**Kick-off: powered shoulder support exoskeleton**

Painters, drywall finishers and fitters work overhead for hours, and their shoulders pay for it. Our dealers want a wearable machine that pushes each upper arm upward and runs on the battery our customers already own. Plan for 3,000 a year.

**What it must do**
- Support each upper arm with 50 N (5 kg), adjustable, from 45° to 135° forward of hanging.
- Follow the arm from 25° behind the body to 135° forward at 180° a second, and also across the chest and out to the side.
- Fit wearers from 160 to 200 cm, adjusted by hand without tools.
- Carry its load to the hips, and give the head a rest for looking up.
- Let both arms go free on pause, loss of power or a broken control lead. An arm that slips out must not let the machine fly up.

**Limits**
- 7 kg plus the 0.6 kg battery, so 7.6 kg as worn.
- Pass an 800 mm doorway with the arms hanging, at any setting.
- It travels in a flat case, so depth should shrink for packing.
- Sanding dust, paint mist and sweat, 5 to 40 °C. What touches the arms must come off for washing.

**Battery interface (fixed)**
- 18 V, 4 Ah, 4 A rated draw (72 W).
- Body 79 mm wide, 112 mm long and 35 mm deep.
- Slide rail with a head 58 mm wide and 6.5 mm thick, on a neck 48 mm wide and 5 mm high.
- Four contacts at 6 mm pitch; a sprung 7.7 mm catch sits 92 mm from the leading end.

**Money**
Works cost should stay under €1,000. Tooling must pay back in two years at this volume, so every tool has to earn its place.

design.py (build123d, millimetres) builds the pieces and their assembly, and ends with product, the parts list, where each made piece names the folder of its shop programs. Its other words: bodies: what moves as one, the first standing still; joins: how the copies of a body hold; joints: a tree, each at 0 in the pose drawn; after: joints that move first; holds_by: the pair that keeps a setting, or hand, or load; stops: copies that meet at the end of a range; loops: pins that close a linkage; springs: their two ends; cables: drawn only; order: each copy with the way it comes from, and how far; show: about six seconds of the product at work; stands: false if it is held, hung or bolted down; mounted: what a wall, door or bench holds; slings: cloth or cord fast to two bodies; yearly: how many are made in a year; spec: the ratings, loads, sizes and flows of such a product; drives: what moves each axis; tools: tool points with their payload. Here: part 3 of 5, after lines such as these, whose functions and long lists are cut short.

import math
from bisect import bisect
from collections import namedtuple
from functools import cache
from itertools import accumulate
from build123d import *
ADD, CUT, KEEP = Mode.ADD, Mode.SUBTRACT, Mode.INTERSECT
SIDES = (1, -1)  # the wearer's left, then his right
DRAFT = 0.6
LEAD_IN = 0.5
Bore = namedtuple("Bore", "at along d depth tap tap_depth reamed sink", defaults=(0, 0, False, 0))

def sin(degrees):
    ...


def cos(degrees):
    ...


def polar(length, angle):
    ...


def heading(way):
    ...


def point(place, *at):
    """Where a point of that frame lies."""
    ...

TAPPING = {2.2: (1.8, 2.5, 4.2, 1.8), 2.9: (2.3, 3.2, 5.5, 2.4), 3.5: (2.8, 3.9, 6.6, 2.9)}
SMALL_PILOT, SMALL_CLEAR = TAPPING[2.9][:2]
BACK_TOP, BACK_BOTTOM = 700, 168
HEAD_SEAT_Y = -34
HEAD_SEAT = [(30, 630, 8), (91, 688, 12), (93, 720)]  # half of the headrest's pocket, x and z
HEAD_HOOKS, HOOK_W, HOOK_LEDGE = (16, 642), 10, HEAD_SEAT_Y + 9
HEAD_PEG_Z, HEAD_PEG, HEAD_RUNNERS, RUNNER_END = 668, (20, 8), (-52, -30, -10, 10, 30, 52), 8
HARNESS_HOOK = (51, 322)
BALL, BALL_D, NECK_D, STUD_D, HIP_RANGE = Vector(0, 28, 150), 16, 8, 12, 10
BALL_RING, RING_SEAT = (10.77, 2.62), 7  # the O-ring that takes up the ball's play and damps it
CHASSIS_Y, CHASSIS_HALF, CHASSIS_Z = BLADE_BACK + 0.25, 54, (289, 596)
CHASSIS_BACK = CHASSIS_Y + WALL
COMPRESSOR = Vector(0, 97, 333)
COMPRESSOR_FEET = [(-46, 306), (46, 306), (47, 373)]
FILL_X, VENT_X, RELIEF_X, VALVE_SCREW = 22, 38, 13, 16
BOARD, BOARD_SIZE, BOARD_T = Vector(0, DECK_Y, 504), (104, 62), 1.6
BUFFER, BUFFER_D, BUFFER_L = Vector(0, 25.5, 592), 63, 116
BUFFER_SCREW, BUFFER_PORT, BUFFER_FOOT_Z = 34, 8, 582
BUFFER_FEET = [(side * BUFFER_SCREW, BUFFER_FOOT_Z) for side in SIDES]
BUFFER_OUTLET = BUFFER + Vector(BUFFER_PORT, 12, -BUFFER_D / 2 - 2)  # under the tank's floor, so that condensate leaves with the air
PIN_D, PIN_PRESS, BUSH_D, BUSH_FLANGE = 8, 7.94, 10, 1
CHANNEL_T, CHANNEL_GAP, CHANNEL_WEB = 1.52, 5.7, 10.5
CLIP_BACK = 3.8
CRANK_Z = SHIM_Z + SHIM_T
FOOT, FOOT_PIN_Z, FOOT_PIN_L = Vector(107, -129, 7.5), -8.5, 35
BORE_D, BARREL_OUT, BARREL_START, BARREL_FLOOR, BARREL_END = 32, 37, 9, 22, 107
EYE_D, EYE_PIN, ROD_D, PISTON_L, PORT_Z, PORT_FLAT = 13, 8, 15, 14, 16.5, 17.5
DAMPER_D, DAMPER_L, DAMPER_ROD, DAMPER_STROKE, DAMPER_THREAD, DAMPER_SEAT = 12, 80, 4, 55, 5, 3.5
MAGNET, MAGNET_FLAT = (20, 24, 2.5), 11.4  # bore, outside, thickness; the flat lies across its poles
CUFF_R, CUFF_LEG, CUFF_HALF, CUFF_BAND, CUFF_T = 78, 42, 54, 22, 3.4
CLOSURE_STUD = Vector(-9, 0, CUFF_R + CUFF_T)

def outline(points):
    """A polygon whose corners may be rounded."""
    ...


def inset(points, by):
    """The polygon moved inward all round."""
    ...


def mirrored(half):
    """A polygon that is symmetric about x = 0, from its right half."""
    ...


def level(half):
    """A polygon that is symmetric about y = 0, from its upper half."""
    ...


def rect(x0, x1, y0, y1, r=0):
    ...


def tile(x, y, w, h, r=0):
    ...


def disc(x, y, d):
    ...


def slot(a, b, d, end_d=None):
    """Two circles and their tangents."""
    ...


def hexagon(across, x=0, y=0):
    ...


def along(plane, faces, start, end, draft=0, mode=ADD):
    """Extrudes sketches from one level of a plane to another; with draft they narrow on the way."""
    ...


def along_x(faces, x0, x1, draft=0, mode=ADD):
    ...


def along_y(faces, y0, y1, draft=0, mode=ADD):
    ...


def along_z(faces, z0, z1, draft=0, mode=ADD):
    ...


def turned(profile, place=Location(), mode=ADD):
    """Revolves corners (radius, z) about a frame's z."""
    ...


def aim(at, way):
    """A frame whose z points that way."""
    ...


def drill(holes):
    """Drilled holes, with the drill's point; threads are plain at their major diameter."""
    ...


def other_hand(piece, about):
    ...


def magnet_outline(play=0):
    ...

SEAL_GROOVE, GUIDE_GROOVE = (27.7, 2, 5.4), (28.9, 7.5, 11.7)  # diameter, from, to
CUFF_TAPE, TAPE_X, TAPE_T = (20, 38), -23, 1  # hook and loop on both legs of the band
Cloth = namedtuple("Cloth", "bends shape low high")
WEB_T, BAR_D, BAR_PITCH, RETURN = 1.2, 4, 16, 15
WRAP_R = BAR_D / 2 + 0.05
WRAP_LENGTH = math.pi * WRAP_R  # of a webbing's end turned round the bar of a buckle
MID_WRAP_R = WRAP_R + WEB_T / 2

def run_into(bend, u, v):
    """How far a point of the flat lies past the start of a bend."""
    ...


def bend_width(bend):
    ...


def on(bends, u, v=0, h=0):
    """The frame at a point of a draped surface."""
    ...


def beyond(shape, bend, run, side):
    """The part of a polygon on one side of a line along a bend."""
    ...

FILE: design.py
def draped(cloth):
    """Flat stretches are extruded; bends are lofted through the cloth's sections."""
    rest, parts = list(cloth.shape), []
    for k, bend in enumerate([*cloth.bends, None]):
        flat = beyond(rest, bend, 0, -1) if bend else rest
        if len(flat) > 2:
            place = on(cloth.bends[:k], *flat[0], cloth.low) * Pos(-flat[0][0], -flat[0][1])
            parts.append(place * Solid.extrude(outline(flat), (0, 0, cloth.high - cloth.low)))
        if not bend:
            break
        curved, rest = beyond(beyond(rest, bend, 0, 1), bend, bend_width(bend), -1), beyond(rest, bend, bend_width(bend), 1)
        runs = sorted({round(run_into(bend, *p), 5) for p in curved})
        for a, b in zip(runs, runs[1:]):
            strip, count, sections = beyond(beyond(curved, bend, a + 1e-4, 1), bend, b - 1e-4, -1), 3 + int(math.degrees((b - a) / bend[3]) / 15), []
            across = lambda p: p[1] * cos(bend[1]) - (p[0] - bend[0]) * sin(bend[1])
            ends = [[across(p) for p in strip if abs(run_into(bend, *p) - run) < 1e-3] for run in (a, b)]
            for t in (i / (count - 1) for i in range(count)):
                low, high = (pick(ends[0]) * (1 - t) + pick(ends[1]) * t for pick in (min, max))
                at = Vector(bend[0], 0) + polar(a + (b - a) * t, bend[1]) + polar(low, bend[1] + 90)
                frame = on(cloth.bends[:k + 1], at.X, at.Y) * Rot(0, 0, bend[1]) * Plane.YZ.location
                sections.append(frame * rect(0, max(high - low, 0.2), cloth.low, cloth.high).outer_wire())
            parts.append(Solid.make_loft(sections))
    with BuildPart() as piece:
        add(parts[0].fuse(*parts[1:], tol=2e-3) if parts[1:] else parts[0], clean=False)
    return piece.part


def flipped(cloth):
    """The same piece for the other side."""
    return Cloth([(start, -skew, angle, r) for start, skew, angle, r in cloth.bends], [(u, -v) for u, v in cloth.shape], cloth.low, cloth.high)


def strip(u0, u1, width, v=0):
    return [(u0, v - width / 2), (u1, v - width / 2), (u1, v + width / 2), (u0, v + width / 2)]


def webbing(bends, length, width):
    return Cloth(bends, strip(0, length, width), -WEB_T, 0)


def wrapped(bends, at, width):
    """A webbing whose far end is turned round a bar too."""
    return webbing([*bends, (at, 0, 180, WRAP_R)], at + WRAP_LENGTH + RETURN, width)


def from_far_end(bends, length, face):
    """The same bends for a cloth that is run through the other way; face is -1 if it is turned over too."""
    return [(length - bend[0] - bend_width(bend) / cos(bend[1]), -bend[1], face * bend[2], bend[3]) for bend in reversed(bends)]


def adjustable(tail, tail_bends, run, bends):
    """One webbing from the end of its tail, round the bar of its ladder lock, to its fixed end. Tail and run are each given from the bar outward."""
    turn = (tail, 0, 180, MID_WRAP_R)
    past = tail + bend_width(turn)
    return Cloth([*from_far_end(tail_bends, tail, -1), turn, *((past + start, *bend) for start, *bend in bends)], strip(0, past + run, HIP_WEB), -WEB_T / 2, WEB_T / 2)


def in_turn(*steps):
    """Bends (skew, angle, radius), each after its straight run, and the length of them all with the last run."""
    bends, at = [], 0
    for run, *bend in steps:
        at += run
        if bend:
            bends.append((at, *bend))
            at += bend_width(bends[-1]) / cos(bend[0])
    return bends, at


def hung(cloth, bar):
    """Where a webbing lies whose first wrap is on that bar."""
    turn = next(bend for bend in cloth.bends if abs(bend[2]) == 180)
    return bar * on(cloth.bends, turn[0] + bend_width(turn), 0, math.copysign(turn[3], turn[2])).inverse()


def last_bar(cloth, place):
    return place * on(cloth.bends, cloth.bends[-1][0], 0, cloth.bends[-1][3])


def flat_piece(face, thickness):
    with BuildPart() as piece:
        along_z(face, 0, thickness)
    return piece.part


# ---------------------------------------------------------------- Harness

PANEL = Pos(0, -36, 594) * Rot(106, 0, 0)  # x to the wearer's left, y up, z toward his back
PANEL_T = 1.5
PANEL_SHAPE = [(42, 8), (44, -10), (76, -62), (73, -100), (60, -180), (48, -222), (56, -250)]
STRAP = PANEL * Pos(44, -54, 1.05) * Rot(0, 180, 0) * Rot(0, 0, 126)
STRAP_BENDS = [(20, 0, -27, 36), (110, -2, -96, 83), (303, 27, -31, 73), (399, 38, -40, 140)]
STRAP_INNER = [(-2, -23), (18, -36), (100, -45), (175, -49), (235, -41), (280, -31), (358, -8), (394, 6), (434, 33), (482, 81), (519, 133), (552, 188)]
STRAP_OUTER = [(543, 203), (505, 212), (478, 216), (424, 141), (378, 97), (341, 75), (262, 52), (175, 47), (100, 48), (60, 39), (3, 24)]
STRAP_PAD = Cloth(STRAP_BENDS, STRAP_INNER + STRAP_OUTER, -8, 0)
STRAP_COVER = Cloth(STRAP_BENDS, STRAP_INNER + [(543, 203), (507, 206), (483, 210), (429, 136), (382, 91), (344, 69), (264, 45), (175, 40), (100, 41), (60, 33), (3, 20)], 0.02, 1.02)
PAD_BINDING = Cloth(STRAP_BENDS, [(-2, -23), (7, -29), (11, 17), (62, 30), (101, 39), (175, 38), (264, 43), (345, 67), (384, 90), (431, 135), (485, 211), *STRAP_OUTER[2:]], -9.02, -8.02)
OVER = 1.05  # what is sewn on the strap's cover lies this high
NECK_TRIM = Cloth(STRAP_BENDS, [(112, -45), (175, -49), (235, -41), (276, -32), (272, -19), (235, -24), (175, -32), (112, -29)], OVER, OVER + 1)
# The rail of the chest slider: a corded bead on a woven flange. Places along and across the strap, and its heading there
PIPING = [(339, -6, 13), (354, -2.5, 14), (369, 1.8, 19), (383, 7, 25), (396, 14.4, 35), (408, 23, 37), (421, 33, 39), (440, 49, 42), (459, 67.5, 45), (477, 87, 49), (494, 108.5, 54), (510, 132, 57)]
BEAD_D, BEAD_H, BEAD_NECK, PIPING_FLANGE = 6, 4.8, 2.4, (-3, 9)
LIFTER = Cloth(STRAP_BENDS, [(190, -16), (262, 2), (334, 35), (392, 72), (381, 89), (325, 53), (255, 21), (189, 4)], OVER, OVER + WEB_T)
LIFTER_KEEPER = Cloth(STRAP_BENDS, [(329, 30), (339, 35), (328, 57), (318, 52)], OVER + WEB_T + 0.02, OVER + WEB_T + 1.02)
LIFTER_POCKET = Cloth(STRAP_BENDS, [(150, -28), (226, -22), (260, 43), (175, 40), (150, 40)], OVER + WEB_T + 0.02, OVER + WEB_T + 1.02)
# The padded flap over the controller's cable: sewn on along its outer edge, and shut by a press stud. Rows: place along the strap, its two edges, its heights there
SLEEVE_ROWS = [(150, -29, 40, 9, 36), (178, -31, 40, 10, 38), (206, -28, 41, 11, 34), (234, -24, 43, 11, 28), (262, -19, 45, 11, 22), (290, -13, 50, 11, 18)]
SLEEVE_WALL, SLEEVE_AT = 4, on(STRAP_BENDS, 206)
CONTROLLER_BAND = Cloth(STRAP_BENDS, [(464, 87), (471, 94), (420, 124), (413, 117)], OVER, OVER + 1)
CONTROLLER_BANDS = [STRAP, STRAP * on(STRAP_BENDS, 416, 80) * on(STRAP_BENDS, 442, 105).inverse()]
STUD_AT, STUD_H, STUD_BALL = on(STRAP_BENDS, 279, 3, OVER), 13, 5
STUD = STRAP * STUD_AT
CONTROLLER = STRAP * on(STRAP_BENDS, 379, 48, 18) * Rot(0, 0, 125)
CONTROLLER_LOOP = Cloth([(6, 0, 50, 3), (11.5, 0, -50, 3), (32.1, 0, -50, 3), (37.6, 0, 50, 3)], strip(0, 46.2, 20), 0, WEB_T)
CONTROLLER_LOOP_AT = CONTROLLER * Pos(0, 0, -11.25) * on(CONTROLLER_LOOP.bends, 23.1).inverse()
# It goes up round the bar of the harness clip and back down on itself, and both plies are bar-tacked to the strap
HANGER_SKEW, HANGER_TURN, HANGER_R, HANGER_RISE, CLIP_BAR, CLOSING, CLOSING_R = 24, 41, 3.4, 33, 3.2, 30, 3
CLOSING_RUN = (CLIP_BAR + 0.15 - 2 * CLOSING_R * (1 - cos(CLOSING))) / sin(CLOSING)
HANGER_BENDS, HANGER_LENGTH = in_turn((26, HANGER_SKEW, HANGER_TURN, HANGER_R), (HANGER_RISE, 0, 180, (CLIP_BAR + WEB_T) / 2 + 0.1),
                                      (4, 0, CLOSING, CLOSING_R), (CLOSING_RUN, 0, -CLOSING, CLOSING_R),
                                      (HANGER_RISE - 4 - 2 * CLOSING_R * sin(CLOSING) - CLOSING_RUN * cos(CLOSING), -HANGER_SKEW, -HANGER_TURN, HANGER_R - WEB_T - 0.05), (24,))
HANGER = Cloth(HANGER_BENDS, strip(0, HANGER_LENGTH, 15), -WEB_T / 2, WEB_T / 2)
HANGER_AT = STRAP * on(STRAP_BENDS, 55, 6, OVER + WEB_T / 2) * Rot(0, 0, -38)

CHEST_WEB, HIP_WEB, CUFF_WEB = 25, 38, 45
SLIDER_H, SLIDER_REACH, JAW_X, ADJUSTER = 7, 14, -3, 8
CHEST_SLIDER = STRAP * on(STRAP_BENDS, 398, 12, SLIDER_H) * Rot(0, 0, -53)
CHEST_SKEW, CHEST_TURN, CHEST_R, CHEST_RUN = -4, 28, 25, 17
CHEST_START = [(RETURN, 0, -180, WRAP_R + WEB_T), (10, CHEST_SKEW, -CHEST_TURN, CHEST_R)]
CHEST_STRAP = webbing(*in_turn(*CHEST_START, (CHEST_RUN, 0, 180, WRAP_R), (RETURN,)), CHEST_WEB)
# The right strap runs round the adjuster's bar. Its tail, 90 long, lies folded double in front of it, and lets the strap out by 70
ADJUSTING_STRAP = webbing(*in_turn(*CHEST_START, (CHEST_RUN + ADJUSTER, 0, 180, WRAP_R), (CHEST_RUN + ADJUSTER, -CHEST_SKEW, CHEST_TURN, CHEST_R + 2 * WRAP_R),
                                   (7, 0, 180, WEB_T), (7, CHEST_SKEW, -CHEST_TURN, CHEST_R + 2 * (WRAP_R - WEB_T)), (CHEST_RUN + 3,)), CHEST_WEB)
CHEST_STRAP_AT = hung(CHEST_STRAP, CHEST_SLIDER * Pos(SLIDER_REACH, 0))
CHEST_BAR = last_bar(CHEST_STRAP, CHEST_STRAP_AT).position
CHEST_KEEPER = CHEST_STRAP_AT * on(CHEST_STRAP.bends, CHEST_STRAP.bends[1][0] - 3.5, 0, WRAP_R)
END_WEB = wrapped([(48, 26, 8, 12)], 68, HIP_WEB)
END_WEB_AT = STRAP * on(STRAP_BENDS, 497, 170, OVER + WEB_T) * Rot(0, 0, 51)
STRAP_LADDER = last_bar(END_WEB, END_WEB_AT)
# It takes half a twist on its way back, and is box-stitched to the outside of the belt's cloth.
LOWER_STRAP = adjustable(141, [(21, 33, 9, 11.4), (57, 20, 23, 39.4)], 187, [(12, 6, -30, 7), (49, -57, 151, 7), (142, 24, -71, 4)])
LOWER_STRAP_AT = hung(LOWER_STRAP, STRAP_LADDER * Pos(BAR_PITCH, 0))
STRAP_KEEPERS = [LOWER_STRAP_AT * on(LOWER_STRAP.bends, u) for u in (46, 58)]

# From its middle outward the handle curls under, runs back over the panel's edge, and lies 40 down the panel's back, where it is bar-tacked.
HANDLE_T, HANDLE_LEAN, HANDLE_SPLAY, HANDLE_TOP = 1.5, 16, 10, 30
HANDLE_BENDS, HANDLE_HALF = in_turn((30, HANDLE_SPLAY / 2 - 45, -180, 3), (11, HANDLE_SPLAY, 90 + HANDLE_LEAN, 4), (60,))
HANDLE = Cloth([*from_far_end(HANDLE_BENDS, 0, 1), *HANDLE_BENDS], strip(-HANDLE_HALF, HANDLE_HALF, 20), -HANDLE_T / 2, HANDLE_T / 2)
HANDLE_MIDDLE = Rot(HANDLE_LEAN - 90, 0, 0) * on(HANDLE.bends, 0).inverse()
HANDLE_AT = PANEL * Pos(0, HANDLE_TOP, -PANEL_T - HANDLE_T / 2 - 0.02 - point(HANDLE_MIDDLE * on(HANDLE.bends, HANDLE_HALF)).Z) * HANDLE_MIDDLE
PANEL_LOOP = Cloth([(31.1, 0, 16, 8)], strip(-11, 50, 11), 0, WEB_T)
PANEL_EYE = [(-6.1, -2.1), (26, -2.1), (26, 2.1), (-6.1, 2.1)]
LOOP_AT = Plane((HARNESS_HOOK[0], 35.55, HARNESS_HOOK[1]), x_dir=(0, 0, 1), z_dir=(0, -1, 0)).location


def make_back_panel():
    return flat_piece(outline(mirrored(PANEL_SHAPE)), PANEL_T)


def sleeve_loft(section, raised=0):
    return [SLEEVE_AT.inverse() * on(STRAP_BENDS[:2], u, 0, OVER + raised) * (Plane.YZ * outline(section(*row))) for u, *row in SLEEVE_ROWS]


def arch(v0, v1, h0, h1, inward):
    return inset([(v1, -inward), (v1 - 7, h1, 12), (v0 + 5, h0, 6), (v0, -inward)], inward)[::-1]


def make_cable_sleeve():
    with BuildPart() as sleeve:
        loft(sleeve_loft(lambda *row: [*arch(*row, 0), *reversed(arch(*row, SLEEVE_WALL))]))
        turned([(0, 0), (3.6, 0), (3.6, 20), (0, 20)], SLEEVE_AT.inverse() * STUD_AT, CUT)
    return sleeve.part


@cache
def piping(hand):
    """Bought by the metre; hand is 1 on the left strap and -1 on the right."""
    (near, far), neck = PIPING_FLANGE, BEAD_NECK / 2
    root = BEAD_H - math.sqrt(BEAD_D ** 2 / 4 - neck ** 2)
    foot = [(neck, root), (neck, 1), (far, 1), (far, 0), (near, 0), (near, 1), (-neck, 1), (-neck, root)]
    keyhole = Wire([*(Edge.make_line(a, b) for a, b in zip(foot, foot[1:])), Edge.make_three_point_arc(foot[-1], (0, BEAD_H + BEAD_D / 2), foot[0])])
    with BuildPart() as rail:
        add(Solid.make_loft([on(STRAP_BENDS, u, v, OVER) * Rot(0, 0, turn) * Plane.YZ.location * keyhole for u, v, turn in PIPING]))
    return rail.part if hand > 0 else other_hand(rail.part, Plane.XZ)


def make_panel_binding():
    """The tape round the back pad and down the panel's edges."""
    half = [(67, -69), (75, -70), (73, -100), (60, -180), (48, -222), (56, -250), (47, -250), (40, -222), (48, -190), (0, -194)]
    return flat_piece(outline([*half, *((-x, y) for x, y in reversed(half[:-1])), (-67, -100), (-54, -178), (0, -186), (54, -178), (67, -100)]), 2)


def make_panel_hem():
    return flat_piece(outline(mirrored([(29, 7), (24, -9)])), 2)


def make_back_pad():
    with BuildPart() as pad:
        along_z(outline(mirrored([(20, -10), (20, -52), (66, -72), (66, -100), (53, -177), (0, -185)])), 0, 3)
        along_z(outline(mirrored([(16, -15, 7), (17, -58, 10), (65, -88, 12), (59, -140, 8)])), 3, 14, 25)
        along_z(outline(mirrored([(56, -150, 7), (51, -176, 8), (0, -183, 150)])), 3, 12, 25)
        along_z(rect(-24, 24, -175, -120), 3, 11, 25)
    return pad.part


def make_handle_grip():
    with BuildPart() as grip:
        along_z(tile(0, 0, 82, 23, 5), 0, 9)
        fillet(grip.faces().sort_by(Axis.Z)[-1].edges(), 4)
    return grip.part


@cache
def make_panel_loop():
    """Hangs the panel's lower corners on the body's hooks."""
    with BuildPart() as loop:
        add(draped(PANEL_LOOP))
        along_z(outline(PANEL_EYE), 0, WEB_T, mode=CUT)
    return loop.part


CLIP_FOOT, CLIP_REACH, CLIP_HALF, CLIP_SLOT, CLIP_SOLE = -23.5, 18.3, 11, 2.2, 4
CLIP_HOLES = [Bore((0, -1, 0), (0, 1, 0), 5.5, 6)]


@cache
def make_harness_clip(holes=tuple(CLIP_HOLES)):
    """Built about its locking bolt."""
    with BuildPart() as clip:
        along_z(rect(-CLIP_HALF, CLIP_HALF, -CLIP_REACH, CLIP_BACK - 0.25, 1), CLIP_FOOT, CLIP_FOOT + CLIP_SOLE, 1)
        top, slot_y = CLIP_FOOT + CLIP_SOLE, CLIP_BAR + CLIP_SLOT / 2 - CLIP_REACH
        along_z(slot((-7.5, slot_y), (7.5, slot_y), CLIP_SLOT), top, CLIP_FOOT, 1, CUT)
        fillet(clip.faces().sort_by(Axis.Z)[-1].inner_wires()[0].edges(), 1.3)  # the hanger's bar is round on top
        along_x(outline([(0.1 - CLIP_REACH, CLIP_FOOT), (CLIP_BACK, CLIP_FOOT), (CLIP_BACK, top), (0.2 - CLIP_REACH, top, 1.3)]), -CLIP_HALF, CLIP_HALF, mode=KEEP)
        along_z(rect(0.5 - CLIP_HALF, CLIP_HALF - 0.5, -0.3, CLIP_BACK - 0.3, 1), CLIP_FOOT + 1, 8, DRAFT)
        drill(holes)
    return clip.part


# Headrest. Rows: x, front y at its foot, crest y and z, top y and z, rear y
HEAD_FOOT, HEAD_ROWS = 625, [(0, -45.5, -39, 722, -5, 743, 7), (44, -50, -45, 719, -10, 739, 2), (88, -57, -59, 710, -26, 726, -16)]
CARRIER_FRONT, CARRIER_TOP = HEAD_SEAT_Y - 2.7, 706

def make_headrest():
    rows = [*((-r[0], *r[1:]) for r in HEAD_ROWS[:0:-1]), *HEAD_ROWS]
    with BuildPart() as pad:
        loft([Plane.YZ.offset(x) * outline([(CARRIER_FRONT, HEAD_FOOT), (front, HEAD_FOOT), (crest_y, crest_z, 10), (top_y, top_z, 7), (rear, CARRIER_TOP), (CARRIER_FRONT, CARRIER_TOP)])
              for x, front, crest_y, crest_z, top_y, top_z, rear in rows])
        along_y(outline(inset(mirrored([*HEAD_SEAT[:2], (90, 722, 10), (70, 760)]), 2)), -70, 20, mode=KEEP)
        grooves = [outline([(side * 49, 10), (side * 52, -6, 2.5), (side * 60, -6, 2.5), (side * 64, 10)]) for side in SIDES]
        along(Plane((0, -50, 722), x_dir=(1, 0, 0), z_dir=(0, -1, -0.25)), grooves, -80, 20, mode=CUT)
        along(Plane((0, -46, 632), x_dir=(1, 0, 0), z_dir=(0, 0.1, -1)), [outline([(side * 10, 6), (side * 13, -4.5, 2), (side * 21, -4.5, 2), (side * 24, 6)]) for side in SIDES],
              5, -30, mode=CUT)  # the grooves beside its tongue
    return pad.part


def hook_windows():
    """The room under the barbs, which the cavity reaches through the carrier; their 45 degree backs let a hand pull the headrest off."""
    with BuildPart() as windows:
        ramp = [(1.75, CARRIER_FRONT - 1), (4.5, CARRIER_FRONT - 1), (4.3, HOOK_LEDGE + 0.6), (2.7, HOOK_LEDGE + 0.6), (1.9, HOOK_LEDGE - 0.2)]
        along_z([outline([(side * (HEAD_HOOKS[0] + x), y) for x, y in ramp]) for side in SIDES], HEAD_HOOKS[1] - HOOK_W / 2 - 0.4, HEAD_HOOKS[1] + HOOK_W / 2 + 0.4)
    return windows.part


def make_headrest_carrier():
    seat, (hook_x, hook_z) = inset(mirrored(HEAD_SEAT), 1.6), HEAD_HOOKS
    with BuildPart() as carrier:
        along_y(outline(seat), HEAD_SEAT_Y - 0.1, CARRIER_FRONT, 1)
        along_y(rect(-100, 100, CARRIER_TOP - 0.3, 730), HEAD_SEAT_Y, CARRIER_FRONT - 1, mode=CUT)
        with BuildPart():  # the ledge over the body's top, with its ears
            along_y(rect(-105, 105, CARRIER_TOP - 3.4, CARRIER_TOP), CARRIER_FRONT, 14, DRAFT)
            along_z(outline(mirrored([(99, CARRIER_FRONT), (97, -12, 8), (45, 11, 120)])), 690, 720, mode=KEEP)
        along_y([outline([(side * 89, CARRIER_TOP - 1), (side * 99, CARRIER_TOP - 1), (side * 96, 716, 5), (side * 89, 717)]) for side in SIDES], CARRIER_FRONT, CARRIER_FRONT + 4, 2)
        root, tip = HEAD_SEAT_Y - 0.2, HOOK_LEDGE + 4
        # The runners lie on the crown of the body's roof, so that a head that leans back can't tip the hooks out.
        along_y([rect(x - 1.3, x + 1.3, BACK_TOP - 0.1, CARRIER_TOP - 1) for x in HEAD_RUNNERS], root, RUNNER_END, DRAFT)
        along_y(tile(0, HEAD_PEG_Z, *HEAD_PEG, 2), root, HOOK_LEDGE - 1, DRAFT)
        along_y(tile(0, HEAD_PEG_Z, HEAD_PEG[0] - 2, HEAD_PEG[1] - 2, 1), HOOK_LEDGE - 1.5, HOOK_LEDGE + 0.5, 20)
        along_y(tile(0, HEAD_PEG_Z, HEAD_PEG[0] - 4.4, HEAD_PEG[1] - 4.4, 0.8), CARRIER_FRONT, HOOK_LEDGE - 2.5, 1, CUT)
        with BuildPart():  # hooks that click into the shell
            barb = [(0.3, root), (2.6, root), (2.6, HOOK_LEDGE + 1), (1.4, tip), (0.7, tip)]
            along_z([outline([(side * (hook_x + x), y) for x, y in barb]) for side in SIDES], hook_z - HOOK_W, hook_z + HOOK_W)
            along_y(tile(0, hook_z, 3 * hook_x, HOOK_W), root, tip, DRAFT, KEEP)
        add(hook_windows(), mode=CUT)
    return carrier.part


# ---------------------------------------------------------------- Hip belt

BELT_MIDDLE, BELT_END, BELT_T, BELT_PAD, CLOTH_T = -125, -105, 7, 19, 1
BELT_HOOPS = [(0, 249, 149), (215, 221, 141)]  # z, half width and half depth of the belt's outside
BELT_FLARE = 7.5
BELT_SHAPE = [(270, 205), (270, 103), (166, 45, 300), (0, 8, 420)]  # half of it, seen from the front
BELT_SCREWS, OUTER_SCREWS = [(37, 157), (29, 114)], [(112, 152), (112, 108)]
INNER_PLATE = [(49, 171, 9), (38, 97, 22)]
OVAL = [(126, 172, 26), (126, 90, 26), (0, 72, 400)]
OVAL_FIELD, OVAL_STEP = [(104, 162, 14), (104, 102, 14), (0, 87, 380)], 1
OVAL_T, PLATE_T, OUTER_PLATE_W = 3, 4, 24


@cache
def hoop(depth):
    """All that lies more than so deep inside the belt's outer face."""
    with BuildPart() as solid:
        loft([Face(Wire([Edge.make_ellipse(a - depth, b - depth, Plane((0, BELT_MIDDLE, z)), 0, 180), Edge.make_line((depth - a, BELT_MIDDLE, z), (a - depth, BELT_MIDDLE, z))]))
              for z, a, b in BELT_HOOPS], ruled=True)
    return solid.part


def belt_y(x, z, depth):
    (z0, a0, b0), (z1, a1, b1) = BELT_HOOPS
    a, b = (p + (q - p) * (z - z0) / (z1 - z0) - depth for p, q in ((a0, a1), (b0, b1)))
    return BELT_MIDDLE + b * math.sqrt(1 - (x / a) ** 2)


def belt_layer(face, outer, inner):
    """The part of a layer of the belt that lies behind a sketch."""
    with BuildPart() as layer:
        along_y(face, BELT_END, 40)
        add(hoop(outer), mode=KEEP)
        add(hoop(inner), mode=CUT)
    return layer.part


# x, z, the y of the screw's seat on the inner plate and that of the boss under it
BELT_POSTS = [(side * x, z, round(belt_y(x, z, BELT_T + PLATE_T) + 2.2, 1), round(belt_y(x, z, BELT_T) - 0.2, 1) + 1) for side in SIDES for x, z in BELT_SCREWS + OUTER_SCREWS]
BELT_CUSHIONS = [[(53, 186, 8), (97, 186, 8), (97, 84, 14), (64, 58, 10), (14, 58, 8), (14, 86, 8), (46, 94, 12)], [(127, 186, 8), (184, 188, 10), (205, 140, 20), (190, 92, 20), (100, 42, 8), (84, 52, 8), (127, 92, 14)]]


@cache
def make_hip_pad():
    with BuildPart() as cushions:
        for shape in BELT_CUSHIONS:
            far, near = belt_y(min(p[0] for p in shape), 120, 0), belt_y(max(p[0] for p in shape), 140, BELT_PAD + 6)
            along_y(outline(shape), far, near, math.degrees(math.atan(7 / (far - near))))
        mirror(about=Plane.YZ)
        along_y(rect(-26, 26, 174, 190, 6), 14, -4, 14)
        add(hoop(BELT_PAD), mode=CUT)
    with BuildPart() as hollow:
        add(hoop(BELT_T))
        add(cushions.part, mode=CUT)
    with BuildPart() as pad:
        along_y(outline(inset(mirrored(BELT_SHAPE), 9)), BELT_END, 40)
        add(hoop(CLOTH_T), mode=KEEP)
        add(hollow.part, mode=CUT)
        along_y([disc(x, z, 14.2) for x, z, *_ in BELT_POSTS], -40, 40, mode=CUT)
    return pad.part


# The belt's cloth, from its middle outward: bends, half of the flat pattern, and the holes for the plate's posts
CLOTH_BENDS = [(4, 1, 7.7, 304), (53, 4, 13.3, 310), (130, 6, 8.6, 205), (168, 7.5, 16.6, 173), (222, 8, 40, 114)]
CLOTH_SHAPE = [(123, 77), (214, 80), (268, 84), (284, -18), (256, -26), (222, -39), (155, -67), (117, -77), (81, -85), (40, -91), (0, -93)]
CLOTH_HOLES, CLOTH_HOLE_D, CLOTH_Z = mirrored([(37, 37), (29, -6), (114, 33), (114, -11)]), 13, 120
BELT_CLOTH = Cloth([*from_far_end(CLOTH_BENDS, 0, 1), *CLOTH_BENDS], mirrored([(0, 76), *CLOTH_SHAPE]), 0, CLOTH_T)
BELT_CLOTH_AT = Pos(0, belt_y(0, CLOTH_Z, 0), CLOTH_Z) * Rot(90 + heading(Vector(BELT_HOOPS[1][0], BELT_HOOPS[0][2] - BELT_HOOPS[1][2])), 0, 0) * on(BELT_CLOTH.bends, 0).inverse()


def make_belt_cloth():
    """Heavy woven nylon, laminated to the pad. It carries the belt's tension from wing to wing, and the lower straps' pull to the plate."""
    with BuildPart() as cloth:
        add(draped(BELT_CLOTH), clean=False)
        for u, v in CLOTH_HOLES:
            along(Plane(on(BELT_CLOTH.bends, u, v)), disc(0, 0, CLOTH_HOLE_D), -CLOTH_T, 2 * CLOTH_T, mode=CUT)
    return cloth.part


def make_belt_binding(upper):
    """The padded roll along the belt's upper or lower edge; it carries no load."""
    shape = mirrored(BELT_SHAPE)
    with BuildPart() as tape:
        add(belt_layer(rect(-280, 280, 196, 205) if upper else (outline(shape) - outline(inset(shape, 9)) - rect(-300, 300, 150, 300)).face(), 0, BELT_T + 0.5))
    return tape.part


SOCKET_TOP, LOCK_T, CAP_T = BALL.Y + 5.3, 3.04, 2.5
CAP_Y = SOCKET_TOP + LOCK_T + 0.25
LOCK_PIVOT, LOCK_SWING, LOCK_PEG = Vector(0, 0, BALL.Z - 24), 40, 10
CAP_POSTS = [(0, LOCK_PIVOT.Z), (-15, 166), (15, 166)]
HIP_CATCH, CATCH_PIN, CATCH_THREAD, CATCH_STROKE = Vector(16, CAP_Y, LOCK_PIVOT.Z - 14), 3, 8, 4
CAP_HOLES = [Bore(HIP_CATCH + Vector(0, CATCH_THREAD), (0, -1, 0), 5, CATCH_THREAD + 4, 6, CATCH_THREAD + 2)]


@cache
def make_belt_plate():
    """The oval plate behind the belt, with the socket of the hip ball."""
    with BuildPart() as behind:
        along_y([disc(x, z, 6.6) for x, z in CAP_POSTS], 19, CAP_Y, DRAFT)
        along_y(disc(0, BALL.Z, BALL_D + 7), 18, SOCKET_TOP, 1)
        along_y(disc(0, LOCK_PIVOT.Z, 11), 20, SOCKET_TOP, 1)
        along_y(disc(0, LOCK_PIVOT.Z - LOCK_PEG, 4), 20, SOCKET_TOP + LOCK_T, DRAFT)
        add(hoop(-1), mode=CUT)
    with BuildPart() as plate:
        add(belt_layer(outline(mirrored(OVAL)), -OVAL_T - OVAL_STEP, -0.05))
        with BuildPart(mode=CUT):  # the lower border round its back
            along_y(rect(-140, 140, 60, 190), BELT_END, 40)
            along_y(outline(mirrored(OVAL_FIELD)), BELT_END, 40, mode=CUT)
            add(hoop(-OVAL_T - 0.05), mode=CUT)
        add(behind.part)
        for x, z, _, y in BELT_POSTS:
            along_y(disc(x, z, 12), belt_y(x, z, -OVAL_T) + 1.6, y, DRAFT)
        with BuildPart(mode=CUT):
            for x, z, _, y in BELT_POSTS:
                along_y(disc(x, z, 6), y, y + 8.5)
            along_y([disc(x, z, SMALL_PILOT + 0.1) for x, z in CAP_POSTS], CAP_Y, CAP_Y - 14, DRAFT)
            r = BALL_D / 2
            turned([(0, -r - 0.1), (5, -r - 0.1), (5.1, -RING_SEAT), (r + 0.05, -RING_SEAT), (r + 0.25, 6), (0, 6)], aim(BALL, (0, 1, 0)))
    return plate.part


def inner_plate(face, posts, cup=False):
    with BuildPart() as plate:
        add(belt_layer(face, BELT_T + 0.05, BELT_T + PLATE_T))
        if cup:  # the U-shaped bead that leaves room for the spine
            with BuildPart():
                along_y(outline(mirrored([(29.5, 169), (21.5, 102, 14)])), 13, 3, 14)
                along_y(outline(mirrored([(27.5, 180), (18.5, 105, 11)])), 2, 14, 20, CUT)
                add(hoop(BELT_T + 1), mode=KEEP)
        for x, z, seat, y in posts:
            with BuildPart():
                along_y(disc(x, z, 14), seat - 2, y, 1)
                add(hoop(BELT_T + 2), mode=CUT)
            along_y(disc(x, z, 10.8), seat - 8, seat, 2, CUT)
            along_y(disc(x, z, 12.4), y + 6, y, 1, CUT)
            along_y(disc(x, z, 5.4), seat - 1, y + 1, mode=CUT)
    return plate.part


def make_middle_plate():
    return inner_plate(outline(mirrored(INNER_PLATE)), [p for p in BELT_POSTS if abs(p[0]) < 50], True)


def make_left_outer_plate():
    return inner_plate(slot(*OUTER_SCREWS, OUTER_PLATE_W), [p for p in BELT_POSTS if p[0] > 50])


def make_right_outer_plate():
    return other_hand(make_left_outer_plate(), Plane.YZ)


def make_socket_cap(holes=tuple(CAP_HOLES)):
    with BuildPart() as cap:
        along_y(outline(mirrored([(22, 172, 6), (20, 140, 20), (11, 118, 9)])), CAP_Y, CAP_Y + CAP_T + 0.5, 8)
        along_y(slot((7, 124), (HIP_CATCH.X, HIP_CATCH.Z), 10, 14), CAP_Y, CAP_Y + CAP_T + 0.5, 8)
        along_y(disc(HIP_CATCH.X, HIP_CATCH.Z, 12.4), CAP_Y + 1, CAP_Y + CATCH_THREAD, 1)
        along_y(disc(HIP_CATCH.X, HIP_CATCH.Z, 4.6), CAP_Y, CAP_Y + CATCH_THREAD, 1, CUT)
        along_y(disc(0, BALL.Z, BALL_D + 1.5), CAP_Y, CAP_Y + 4, mode=CUT)
        along_y((disc(0, LOCK_PIVOT.Z, 12.6) - disc(0, LOCK_PIVOT.Z, 6.2)).face(), CAP_Y, CAP_Y + 0.35, mode=CUT)  # the wave washer's seat
        along_y([disc(x, z, 6.2) for x, z in CAP_POSTS], CAP_Y + 4, CAP_Y + 1.5, mode=CUT)
        along_y([disc(x, z, SMALL_CLEAR) for x, z in CAP_POSTS], CAP_Y, CAP_Y + 2, mode=CUT)
        drill(holes)
    return cap.part


def arc_slot(radius, a0, a1, width):
    r0, r1 = radius - width / 2, radius + width / 2
    tip = lambda a, way: polar(radius, a) + polar(width / 2, a + 90 * way)
    return Face(Wire([Edge.make_three_point_arc(*(polar(r1, a) for a in (a0, (a0 + a1) / 2, a1))), Edge.make_three_point_arc(polar(r1, a1), tip(a1, 1), polar(r0, a1)),
                      Edge.make_three_point_arc(*(polar(r0, a) for a in (a1, (a0 + a1) / 2, a0))), Edge.make_three_point_arc(polar(r0, a0), tip(a0, -1), polar(r1, a0))]))


def make_hip_lever():
    """Its jaw closes behind the ball, and the catch's pin drops into its hole. With that pulled, it swings down and lets the belt go.."""
    shape = outline([(-8, -15, 4), (-14, -6, 6), (-8, 12), (-6, 35, 2), (12, 33, 12), (24, 16, 12), (52, 12, 5), (52, 1, 5), (27, -2, 4), (21, -20, 6), (2, -15, 8)])
    catch = disc(HIP_CATCH.X, HIP_CATCH.Z - LOCK_PIVOT.Z, CATCH_PIN + 0.3)
    return flat_piece((shape - catch - arc_slot(BALL.Z - LOCK_PIVOT.Z, 90, 130, STUD_D + 0.2) - disc(0, 0, 6.5) - arc_slot(LOCK_PEG, -90, LOCK_SWING - 90, 4.1)).face(), LOCK_T)


WING = Pos(228, BELT_END - 0.05, 152) * Rot(0, -BELT_FLARE, 0) * Plane((0, 0, 0), x_dir=(0, -1, 0), z_dir=(1, 0, 0)).location
WING_BENDS = [(36, 0, -40, 130)]
BELT_WING = Cloth(WING_BENDS, [(0, -54), (154, -56), (163, -52), (167, -43), (167, 26), (163, 34), (154, 38), (0, 52)], -12, -1)
SEAM = 12  # the cover's end, which is sewn to the belt's cloth
WING_COVER = Cloth([(SEAM - 2, 0, -18, 6), *((start + SEAM, *bend) for start, *bend in WING_BENDS)],
                   [(0, -53), *((u + SEAM, v) for u, v in BELT_WING.shape), (0, 52)], -0.98, 0)
WING_COVER_AT = WING * on(WING_COVER.bends, SEAM).inverse()
WING_SLEEVE = Cloth(WING_BENDS, [(58, -55), (112, -55), (112, 42), (58, 47)], 0.02, 1.02)
WING_LOOP = Cloth([(20, 0, 160, 4)], strip(0, 44, 15), 0, WEB_T)  # a loop to hang a tool on
WING_LOOPS = [WING * on(WING_BENDS, u, v, 0.02) * Rot(0, 0, turn) for u, v, turn in ((27, -40, -90), (10, 33, 90))]
WING_LADDER_U, WING_LADDER_V = 131, -6
WING_ANCHOR = Cloth([*WING_BENDS, (WING_LADDER_U, 0, 180, WRAP_R + WEB_T + 0.02)], strip(113, WING_LADDER_U + 10.3 + 10, HIP_WEB, WING_LADDER_V), 0.02, 0.02 + WEB_T)
WING_LADDER = WING * on(WING_BENDS, WING_LADDER_U, WING_LADDER_V, WEB_T + 0.02 + WRAP_R)
HIP_RUN = 153
HIP_STRAP = adjustable(194, [(13, 0, -17, 8.6), (39, -50, 174, 2.4)], HIP_RUN + math.pi * MID_WRAP_R + RETURN,
                       [(20.5, 26, -40, 19.4), (78, -45, -21, 99.4), (HIP_RUN, 0, 180, MID_WRAP_R)])
HIP_STRAP_AT = hung(HIP_STRAP, WING_LADDER * Pos(BAR_PITCH, 0))
HIP_BAR = last_bar(HIP_STRAP, HIP_STRAP_AT).position
HIP_KEEPER = HIP_STRAP_AT * on(HIP_STRAP.bends, 79)

# Cuff textiles, in the cuff's frame
COVER_R, MESH_R, CUFF_TIP = CUFF_R + 3.55, CUFF_R - 11.05, -CUFF_LEG - 3
CUFF_SEAM = 23  # from the cuff's tip; the strap is sewn down across it
CUFF_COVER = Cloth([(-CUFF_TIP, 0, 58, COVER_R)], level([(CUFF_SEAM, 53), (-CUFF_TIP + 82, 50)]), -1, 0)
MESH_LEG = 16
MESH_LENGTH = 2 * MESH_LEG + math.pi * MESH_R
CUFF_MESH = Cloth([(MESH_LEG, 0, 180, MESH_R)], level([(0, 28), (50, 41), (95, 51), (MESH_LENGTH - 95, 51), (MESH_LENGTH - 50, 41), (MESH_LENGTH, 28)]), 0, 1)
BAND_R, BAND_LEG, BAND_CORNER, BAND_REACH, ELASTIC_T = COVER_R + 1.05, 26, 3, 13, 1.5
BAND_FRONT = BAND_LEG + BAND_CORNER * math.pi / 2
BAND_SIDE = BAND_FRONT + 2 * (BAND_R - BAND_CORNER)
BAND_RING = BAND_SIDE + BAND_CORNER * math.pi / 2 + BAND_REACH
# One length of elastic: sewn to the cover, across the front, through the ring, and back along the front, where hook and loop hold it at any length
BAND_WRAP, BAND_TAIL, STRAP_TAPES = ELASTIC_T + 1.55, 96, (50, 140)
BAND_BENDS, BAND_LENGTH = in_turn((BAND_LEG, 0, 90, BAND_CORNER), (BAND_SIDE - BAND_FRONT, 0, 90, BAND_CORNER), (BAND_REACH, 0, -180, BAND_WRAP),
                                  (BAND_REACH, 0, -90, BAND_CORNER + 2 * (ELASTIC_T + TAPE_T)), (BAND_TAIL,))
CUFF_STRAP = Cloth(BAND_BENDS, strip(0, BAND_LENGTH, CUFF_WEB), -ELASTIC_T, 0)
CUFF_STRAP_AT = Pos(CUFF_TIP + BAND_CORNER - 2 + BAND_LEG, -3, -BAND_R) * Rot(0, 0, 180)
STRAP_HOOK, STRAP_LOOP = (CUFF_STRAP_AT * on(BAND_BENDS, u, 0, -ELASTIC_T - TAPE_T) for u in (BAND_LENGTH - STRAP_TAPES[0] / 2 - 2, (BAND_FRONT + BAND_SIDE) / 2))
CUFF_RING = CUFF_STRAP_AT * on(CUFF_STRAP.bends, BAND_RING, 0, -BAND_WRAP) * Rot(180, 0, 0)
CLOSURE_AT = point(CUFF_RING.inverse(), *CLOSURE_STUD)


@cache
def make_pull_tab():
    return flat_piece(rect(0, 26, -7.5, 7.5), WEB_T)


@cache
def make_cuff_facing():
    return flat_piece(outline(level([(0, 42), (4, 49), (12, 53), (CUFF_SEAM - 0.5, 53)])), 1)


def make_latch_tab():
    return flat_piece(rect(-9, 9, -22, 0), WEB_T)


CLOTHS = {"shoulder pad": STRAP_PAD, "strap cover": STRAP_COVER, "pad binding": PAD_BINDING, "neck trim": NECK_TRIM, "lifter": LIFTER, "lifter keeper": LIFTER_KEEPER,
          "hanger": HANGER, "end webbing": END_WEB, "lower strap": LOWER_STRAP, "belt wing": BELT_WING, "wing cover": WING_COVER, "wing sleeve": WING_SLEEVE,
          "wing anchor": WING_ANCHOR, "hip strap": HIP_STRAP}
CLOTHS = {f"{hand} {name}": cloth if hand == "Left" else flipped(cloth) for name, cloth in CLOTHS.items() for hand in ("Left", "Right")} | {
    "Left chest strap": CHEST_STRAP, "Right chest strap": flipped(ADJUSTING_STRAP), "Lifter pocket": flipped(LIFTER_POCKET), "Controller band": CONTROLLER_BAND,
    "Controller loop": CONTROLLER_LOOP, "Handle": HANDLE, "Tool loop": WING_LOOP, "Cuff cover": CUFF_COVER, "Cuff mesh": CUFF_MESH, "Cuff strap": CUFF_STRAP}


@cache
def make_cloth(name):
    return draped(CLOTHS[name])


# ---------------------------------------------------------------- Controller: x across, y up, z out of its face, from the seam

REMOTE_SHAPE = mirrored([(23, -57, 16), (27, 30, 40), (21, 51, 12)])
REMOTE_FRONT, REMOTE_BACK, REMOTE_WALL = 16, -10, 2
REMOTE_SCREWS, REMOTE_BOARD_Z = [(0, -46), (10, 43), (-10, 43)], -4
PAUSE_AT, PAUSE_SIZE, DIAL_AT, DIAL_D, DIAL_Z, DIAL_TURN = Vector(3, 0), (24, 27), Vector(-18, 8), 26, (3, 8.8), 235
SIDE_KEYS = [Pos(-24.4, -26, 0) * Rot(0, 0, 182.6), Pos(24.3, 37, 0) * Rot(0, 0, 13)]  # profile and on/off; held down, the first also pairs the radio
LEAD_D, BOOT_Z, LEAD_FORK, LEAD_RING = 4, 4.1, (44.4, 46.2), (3.6, 6.4, 2.4)  # the ring is crimped on the lead's jacket, and bears on the fork
HOOK_HALF, HOOK_Z = 7, REMOTE_BACK - WEB_T - 0.1
LAMP_ARC, ZONE_LAMPS, STATUS_LAMP, TOP_LAMP = (2, 3, 27), [(3, -24 - 5.6 * k) for k in range(4)], (13.6, -24), (-9.5, 37)
LAMP_ANGLES = range(114, 60, -12)
LAMPS = [*(tuple(Vector(*LAMP_ARC[:2]) + polar(LAMP_ARC[2], angle))[:2] for angle in LAMP_ANGLES), *ZONE_LAMPS, STATUS_LAMP, TOP_LAMP]


def remote_half(top, edge, wall=0):
    with BuildPart() as half:
        along_z(outline(inset(REMOTE_SHAPE, wall)), 0, top - math.copysign(wall, top), 3)
        fillet(half.faces().sort_by(Axis.Z)[-(top > 0)].edges(), edge - wall)
    return half.part


def lamp_windows(grow=0):
    levels = [Pos(*LAMP_ARC[:2]) * Rot(0, 0, angle) * tile(LAMP_ARC[2], 0, 4 + 2 * grow, 4.2 + 2 * grow, 0.6) for angle in LAMP_ANGLES]
    return levels + [tile(x, y, 15 + 2 * grow, 3 + 2 * grow, 1.2) for x, y in ZONE_LAMPS] + [disc(*STATUS_LAMP, 2.6 + 2 * grow), tile(0, 38, 16 + 2 * grow, 4 + 2 * grow, 0.6)]


@cache
def remote_notches():
    """For the dial, the two side keys and the cable."""
    with BuildPart() as notches:
        along_z(rect(-34, -20, DIAL_AT.Y - 13.5, DIAL_AT.Y + 13.5), -1, 9.3, 1)
        along_z([place * face for place in SIDE_KEYS for face in (rect(-4, 6, -9.4, 9.4), rect(-4.7, -1.9, -10.8, 10.8))], -1, 8.3, 1)
        along_z(rect(-5.2, 5.2, LEAD_FORK[1] + 0.2, 56), -1, 8.3, 1)
    return notches.part


@cache
def make_controller_front():
    top = REMOTE_FRONT - REMOTE_WALL
    with BuildPart() as front:
        add(remote_half(REMOTE_FRONT, 9))
        with BuildPart(mode=CUT):
            add(remote_half(REMOTE_FRONT, 9, REMOTE_WALL))
            along_z([disc(x, y, 5.4) for x, y in REMOTE_SCREWS], REMOTE_FRONT, 0, DRAFT, CUT)
            along_z(rect(-9, 9, LEAD_FORK[0] - 0.1, LEAD_FORK[1] + 0.1), REMOTE_FRONT, 1, DRAFT, CUT)
        along_y(outline(mirrored([(LEAD_D / 2 + 0.15, 0), (LEAD_D / 2 + 0.05, BOOT_Z + LEAD_D / 2 + 0.05, LEAD_D / 2 - 0.1)])), LEAD_FORK[0] - 0.2, LEAD_FORK[1] + 0.2, mode=CUT)
        along_z([disc(x, y, 5) for x, y in REMOTE_SCREWS], 1, REMOTE_BOARD_Z + BOARD_T, DRAFT)
        along_z([disc(x, y, TAPPING[2.2][0] + 0.1) for x, y in REMOTE_SCREWS], REMOTE_BOARD_Z, 8, DRAFT, CUT)
        along_z([tile(PAUSE_AT.X, PAUSE_AT.Y, PAUSE_SIZE[0] + 0.5, PAUSE_SIZE[1] + 0.5, 4), *lamp_windows(0.05)], top - 1, REMOTE_FRONT + 1, mode=CUT)
        along_z(disc(DIAL_AT.X + 3.5, DIAL_AT.Y, 2.6), top + 0.5, DIAL_Z[1] + 0.2, 2)  # keeps the dial on its shaft
        add(remote_notches(), mode=CUT)
    return front.part


def hook_window():
    """The room above the hook, which the core reaches through the shell."""
    with BuildPart() as window:
        along_z(rect(-HOOK_HALF, HOOK_HALF, -14.6, 10.4), REMOTE_BACK + 1, HOOK_Z - 1.9)
    return window.part


def make_controller_back():
    with BuildPart() as back:
        add(remote_half(REMOTE_BACK, 6))
        add(remote_half(REMOTE_BACK, 6, REMOTE_WALL), mode=CUT)
        along_z([disc(x, y, 7.6) for x, y in REMOTE_SCREWS], REMOTE_BACK + 1, REMOTE_BOARD_Z, 1)
        along_z([disc(x, y, 4.8) for x, y in REMOTE_SCREWS], REMOTE_BACK, REMOTE_BOARD_Z - 2, 1, CUT)
        along_z([disc(x, y, TAPPING[2.2][1]) for x, y in REMOTE_SCREWS], REMOTE_BACK, REMOTE_BOARD_Z, mode=CUT)
        along_x(outline([(10.4, REMOTE_BACK + 1), (13, REMOTE_BACK + 1), (13, HOOK_Z - 2, 2), (-14.6, HOOK_Z - 2), (-12.5, HOOK_Z + 0.7), (-10.4, HOOK_Z + 0.7), (-10.2, HOOK_Z),
                         (10.4, HOOK_Z)]), -HOOK_HALF, HOOK_HALF)  # the hook that hangs it on the strap
        along_z(rect(-HOOK_HALF - 0.4, HOOK_HALF + 0.4, -15, 10.4), REMOTE_BACK + 3, REMOTE_BACK - 0.1, mode=CUT)
    return back.part


def make_controller_board():
    with BuildPart() as board:
        along_z(outline(inset(REMOTE_SHAPE, 3)), 0, BOARD_T)
        along_z([disc(x, y, TAPPING[2.2][1]) for x, y in REMOTE_SCREWS], 0, BOARD_T, mode=CUT)
    return board.part


# Each key sits loose on the plunger of its tactile switch; its flange keeps it in, with play, so that the housing never holds a switch down.
KEY_TRAVEL, KEY_PLAY, PLUNGER_D, PLUNGER_TOP, SIDE_PLUNGER, SIDE_SWITCH_X = 0.5, 0.3, 3.5, 7, 4, -7.1
SWITCH_Z, KEY_BACK = REMOTE_BOARD_Z + BOARD_T, -3.4


def make_pause_key():
    top, seat = REMOTE_FRONT - REMOTE_WALL - KEY_PLAY, SWITCH_Z + PLUNGER_TOP
    with BuildPart() as key:
        along_z(tile(0, 0, *PAUSE_SIZE, 4), top, REMOTE_FRONT + 1.5, 3)
        along_z(tile(0, 0, PAUSE_SIZE[0] + 2.4, PAUSE_SIZE[1] + 3, 5), top, top - 1.3)
        along_z(tile(0, 0, PAUSE_SIZE[0] - 4, PAUSE_SIZE[1] - 4, 2.5), top - 1.3, REMOTE_FRONT - 0.5, 3, CUT)
        along_z([tile(side * 3, 0, 2.6, 9, 0.5) for side in SIDES], REMOTE_FRONT + 1.5, REMOTE_FRONT + 1.1, 3, CUT)  # two bars that a finger can feel
        along_z(disc(0, 0, 6), REMOTE_FRONT - 0.4, seat - 2, 1)
        along_z(disc(0, 0, PLUNGER_D + 0.15), seat - 2, seat, mode=CUT)
        along_z(disc(0, 0, PLUNGER_D - 0.9), seat, REMOTE_FRONT - 0.5, 1, CUT)
    return key.part


@cache
def make_side_key():
    plunger_z = SWITCH_Z + SIDE_PLUNGER
    with BuildPart() as key:
        along_x(tile(0, 4.1, 18.4, 8, 2.5), -2.2, 3.5, 3)
        along_x(tile(0, 4.1, 21, 8, 1), -2.2, KEY_BACK)
        along_x([tile(side * 5, 4.1, 4.2, 4.6, 1) for side in SIDES], KEY_BACK, 1.5, 3, CUT)
        along_x(tile(0, 5.6, 3.6, 2, 0.6), KEY_BACK, 1.5, 3, CUT)
        along_x(disc(0, plunger_z, 5.7), -2.4, -5.5, 1)
        along_x(disc(0, plunger_z, PLUNGER_D + 0.15), -5.5, -3.7, mode=CUT)
    return key.part

def make_force_dial():
    with BuildPart() as dial:
        along_z(disc(0, 0, DIAL_D), *DIAL_Z, 1)
        along_z([Rot(0, 0, a) * disc(DIAL_D / 2 + 0.5, 0, 2.4) for a in range(0, 360, 20)], *DIAL_Z[::-1], 1, CUT)
        along_z((disc(0, 0, DIAL_D - 6) - disc(0, 0, 8)).face(), DIAL_Z[0], DIAL_Z[1] - 2, 1, CUT)
        along_z((disc(0, 0, 4.2) - rect(1.1, 3, -3, 3)).face(), *DIAL_Z, DRAFT, CUT)
    return dial.part


def make_light_guide():
    """A pipe stands over each lamp, and takes its light to its own window."""
    top = REMOTE_FRONT - REMOTE_WALL
    with BuildPart() as guide:
        along_z(lamp_windows(), top - 0.05, REMOTE_FRONT)
        along_z([rect(-14, 17, 23, 33.4, 2), rect(-11.5, 9, 33, 39.8, 1), rect(-6, 15.4, -42.8, -21.5, 2)], top - 0.05, top - 1.2)
        along_z([rect(16.6, 18, -25, 26), rect(8, 18, -23, -21.5)], top - 0.7, top - 2.7)
        along_z([disc(x, y, 3.2) for x, y in LAMPS], top - 1, SWITCH_Z + 1.6, 1.5)
    return guide.part


def boot_bore():
    with BuildPart() as bore:
        along_y(disc(0, BOOT_Z, LEAD_D + 0.6), 90, 46, DRAFT)  # tight on the lead where the housing holds it
    return bore.part


def make_cable_boot():
    with BuildPart() as boot:
        for way in SIDES:
            along_z([rect(-5, 5, 47, 52), rect(-7, 7, 46.6, 48.6)], BOOT_Z, BOOT_Z + way * 4, 2)
            along_z(outline(mirrored([(8, 51.2), (7, 64, 3)])), BOOT_Z, BOOT_Z + way * 5.5, 18)
        add(boot_bore(), mode=CUT)
    return boot.part


# ---------------------------------------------------------------- Bought parts

MOUNT_H, FOOT_T, BARB_Z, AIR_BORE = 10, 2, 4, 2.5
PULL_RING_Z, PULL_WIRE = 8.5, 1.6


def turned_part(profile):
    with BuildPart() as part:
        turned(profile)
    return part.part


@cache
def tube(inner, outer, length):
    return turned_part([(inner / 2, 0), (outer / 2, 0), (outer / 2, length), (inner / 2, length)])


@cache
def screw(d, length, head_d, head_h, crown):
    with BuildPart() as part:
        turned([(0, -length), (d * 0.38, -length), (d / 2, d * 0.12 - length), (d / 2, 0), (head_d / 2, 0), (head_d / 2, head_h, crown), (0, head_h)])
        along_z(hexagon(d * 0.6), head_h * 0.4, head_h, mode=CUT)
    return part.part


def tapping_screw(d, length):
    return screw(d, length, *TAPPING[d][2:], d * 0.35)


def button_screw(d, length):
    return screw(d, length, 1.9 * d, 0.55 * d, 0.45 * d)


def cap_screw(d, length):
    return screw(d, length, 1.5 * d + 1, d, 0.1 * d)


@cache
def dowel(d, length):
    return turned_part([(0, 0), (0.4 * d, 0), (d / 2, 0.1 * d), (d / 2, length - 0.1 * d), (0.4 * d, length), (0, length)])


@cache
def hex_nut(d, across, height):
    with BuildPart() as nut:
        along_z((hexagon(across) - disc(0, 0, d)).face(), 0, height)
    return nut.part


@cache
def e_clip(groove, outside, thickness):
    with BuildPart() as clip:
        along_z((disc(0, 0, outside) - disc(0, 0, groove) - rect(0, outside, -0.42 * groove, 0.42 * groove)).face(), 0, thickness)
    return clip.part


@cache
def o_ring(bore, cord):
    with BuildPart() as ring:
        Torus((bore + cord) / 2, cord / 2)
    return ring.part


@cache
def guide_ring():
    with BuildPart() as ring:
        along_z((disc(0, 0, BORE_D - 0.06) - disc(0, 0, GUIDE_GROOVE[0]) - rect(0, BORE_D, -0.8, 0.8)).face(), 0, 4)
    return ring.part


@cache
def damper():
    """Its tube, from the nose, and its rod, from the shoulder of its thread. Pushed home, the rod locks in the tube, and is screwed in by it."""
    r, length = DAMPER_ROD / 2, DAMPER_STROKE + 16
    return (turned_part([(r + 0.05, 0), (DAMPER_D / 2, 0), (DAMPER_D / 2, DAMPER_L - LEAD_IN), (DAMPER_D / 2 - LEAD_IN, DAMPER_L), (0, DAMPER_L), (0, length - 8), (r + 0.05, length - 8)]),
            turned_part([(0, -DAMPER_THREAD), (r, -DAMPER_THREAD), (r, 0), (3, 0), (3, 2), (r, 2), (r, length), (0, length)]))


@cache
def flanged_bush(length):
    """Its flange stands on z = 0."""
    return turned_part([(PIN_D / 2 + 0.03, -length), (BUSH_D / 2 - 0.3, -length), (BUSH_D / 2, 0.8 - length), (BUSH_D / 2, 0), (7.5, 0), (7.5, BUSH_FLANGE - 0.4), (7.1, BUSH_FLANGE),
                        (PIN_D / 2 + 0.4, BUSH_FLANGE), (PIN_D / 2 + 0.03, BUSH_FLANGE - 0.4)])


def bearing_rings(size):
    bore, outside, width, inner = size
    return tube(bore, inner, width), tube(inner + 0.2, outside, width)


LUG_PIN_HALF = CHANNEL_GAP + CHANNEL_T


@cache
def grooved_pin():
    h = LUG_PIN_HALF
    return turned_part([(0, h + 2), (5.5, h + 2), (6.5, h + 1.2), (6.5, h), (4, h), (4, -h - 0.05), (3, -h - 0.05), (3, -h - 0.8), (4, -h - 0.8), (4, -h - 2.5), (0, -h - 2.5)])


CRANK_PIN_L, CRANK_GROOVE = 22, FOOT.Z + EYE_D / 2 + 0.1 - CRANK_Z


@cache
def crank_pin():
    r, z = EYE_PIN / 2, CRANK_GROOVE
    return turned_part([(0, 0), (r - LEAD_IN, 0), (r, 1), (r, z), (3, z), (3, z + 0.75), (r, z + 0.75), (r, CRANK_PIN_L - LEAD_IN), (r - LEAD_IN, CRANK_PIN_L), (0, CRANK_PIN_L)])


@cache
def ring_magnet():
    return flat_piece((magnet_outline() - disc(0, 0, MAGNET[0])).face(), MAGNET[2])


@cache
def tape(length=CUFF_TAPE[0]):
    return flat_piece(tile(0, 0, length, CUFF_TAPE[1]), TAPE_T)


@cache
def push_fitting(elbow=False):
    with BuildPart() as fitting:
        turned([(0, -4), (2.5, -4), (2.5, 0), (4, 0), (4, 11 if elbow else 14), (0, 11 if elbow else 14)])
        if elbow:
            along_x(disc(0, 7, 7.8), 0, 11)
            along_x(disc(0, 7, 4), 3, 11, mode=CUT)
            along_x(disc(0, 7, AIR_BORE - 0.1), 0, 3, mode=CUT)
        else:
            along_z(disc(0, 0, 4), 6, 14, mode=CUT)
        along_z(disc(0, 0, AIR_BORE), -4, 8.5, mode=CUT)
    return fitting.part


@cache
def barbed_elbow():
    with BuildPart() as elbow:
        along_z(disc(0, 0, 5), -4, 0)
        along_z(tile(0, 0, 7, 7, 1), 0, 7)
        turned([(0, 3), (1.45, 3), (1.45, 6.5), (1.7, 6.5), (1.3, 9.5), (0, 9.5)], aim((0, 0, BARB_Z), (1, 0, 0)))
        along_z(disc(0, 0, AIR_BORE), -4, BARB_Z + 1.5, mode=CUT)
        along_x(disc(0, BARB_Z, 2), 0, 10, mode=CUT)
    return elbow.part


@cache
def screw_in(d, length):
    """A sensor, silencer or relief valve on an M5 stem."""
    return turned_part([(0, -4), (2.5, -4), (2.5, 0), (d / 2, 0), (d / 2, length - 1), (d / 2 - 1, length), (0, length)])


@cache
def solenoid_valve():
    with BuildPart() as valve:
        along_z(tile(0, 0, 15, 40, 2), 0, 8)
        along_z(tile(0, 0, 15, 22, 2), 8, 36)
        along_z([disc(0, up * VALVE_SCREW, 3.2) for up in SIDES], 0, 8, mode=CUT)
    return valve.part


def compressor():
    """Motor, crankcase, finned cylinder and head on a three-footed bracket."""
    foot_y = CHASSIS_BACK + MOUNT_H - COMPRESSOR.Y
    feet = [(x, z - COMPRESSOR.Z) for x, z in COMPRESSOR_FEET]
    with BuildPart() as unit:
        along_x(disc(0, 0, 36), -52, 6)
        along_x(disc(0, 0, 13), -55, -52)
        along_x(rect(foot_y + 1, 21, -22, 22, 8), 6, 42)
        turned([(0, 20), *((r, 20 + 2.5 * (k + j)) for k in range(10) for r in [13 if k % 2 == 0 else 16] for j in (0, 1)), (0, 45)], Pos(24, 0))
        along_z(tile(24, 0, 32, 32, 5), 45, 55)
        along_x(disc(0, 50, 8), 8, -4)
        along_x(disc(0, 50, 4), 4, -4, mode=CUT)
        along_y(outline([(-52, -34, 5), (52, -34, 5), (55, 47, 5), (38, 47, 5), (8, 22, 5), (-52, -20, 5)]), foot_y, foot_y + FOOT_T)
        along_y([disc(x, z, 4.4) for x, z in feet], foot_y, foot_y + FOOT_T, mode=CUT)
    return unit.part


@cache
def rubber_mount():
    return turned_part([(0, -8), (2, -8), (2, 0), (5, 0), (5, MOUNT_H), (2, MOUNT_H), (2, MOUNT_H - 5), (0, MOUNT_H - 5)])


def air_buffer():
    foot_y, foot_z, half = CHASSIS_Y - BUFFER.Y, BUFFER_FOOT_Z - BUFFER.Z, BUFFER_L / 2
    outlet = BUFFER_OUTLET - BUFFER
    with BuildPart() as bottle:
        turned([(0, -half), (BUFFER_D / 2, -half, 12), (BUFFER_D / 2, half, 12), (0, half)], Rot(0, 90, 0))
        along_y([disc(x, foot_z, 14) for x, _ in BUFFER_FEET], 20, foot_y)
        along_y([disc(x, foot_z, 4) for x, _ in BUFFER_FEET], foot_y - 7, foot_y, mode=CUT)
        for x, z, root, seat in ((-BUFFER_PORT, foot_z, 20, foot_y), (outlet.X, outlet.Z, -4, outlet.Y)):
            along_y(disc(x, z, 8), root, seat + 8)
            along_y(disc(x, z, 4), seat, seat + 8, mode=CUT)
    return bottle.part


CONTACTS = (-9, -3, 3, 9)
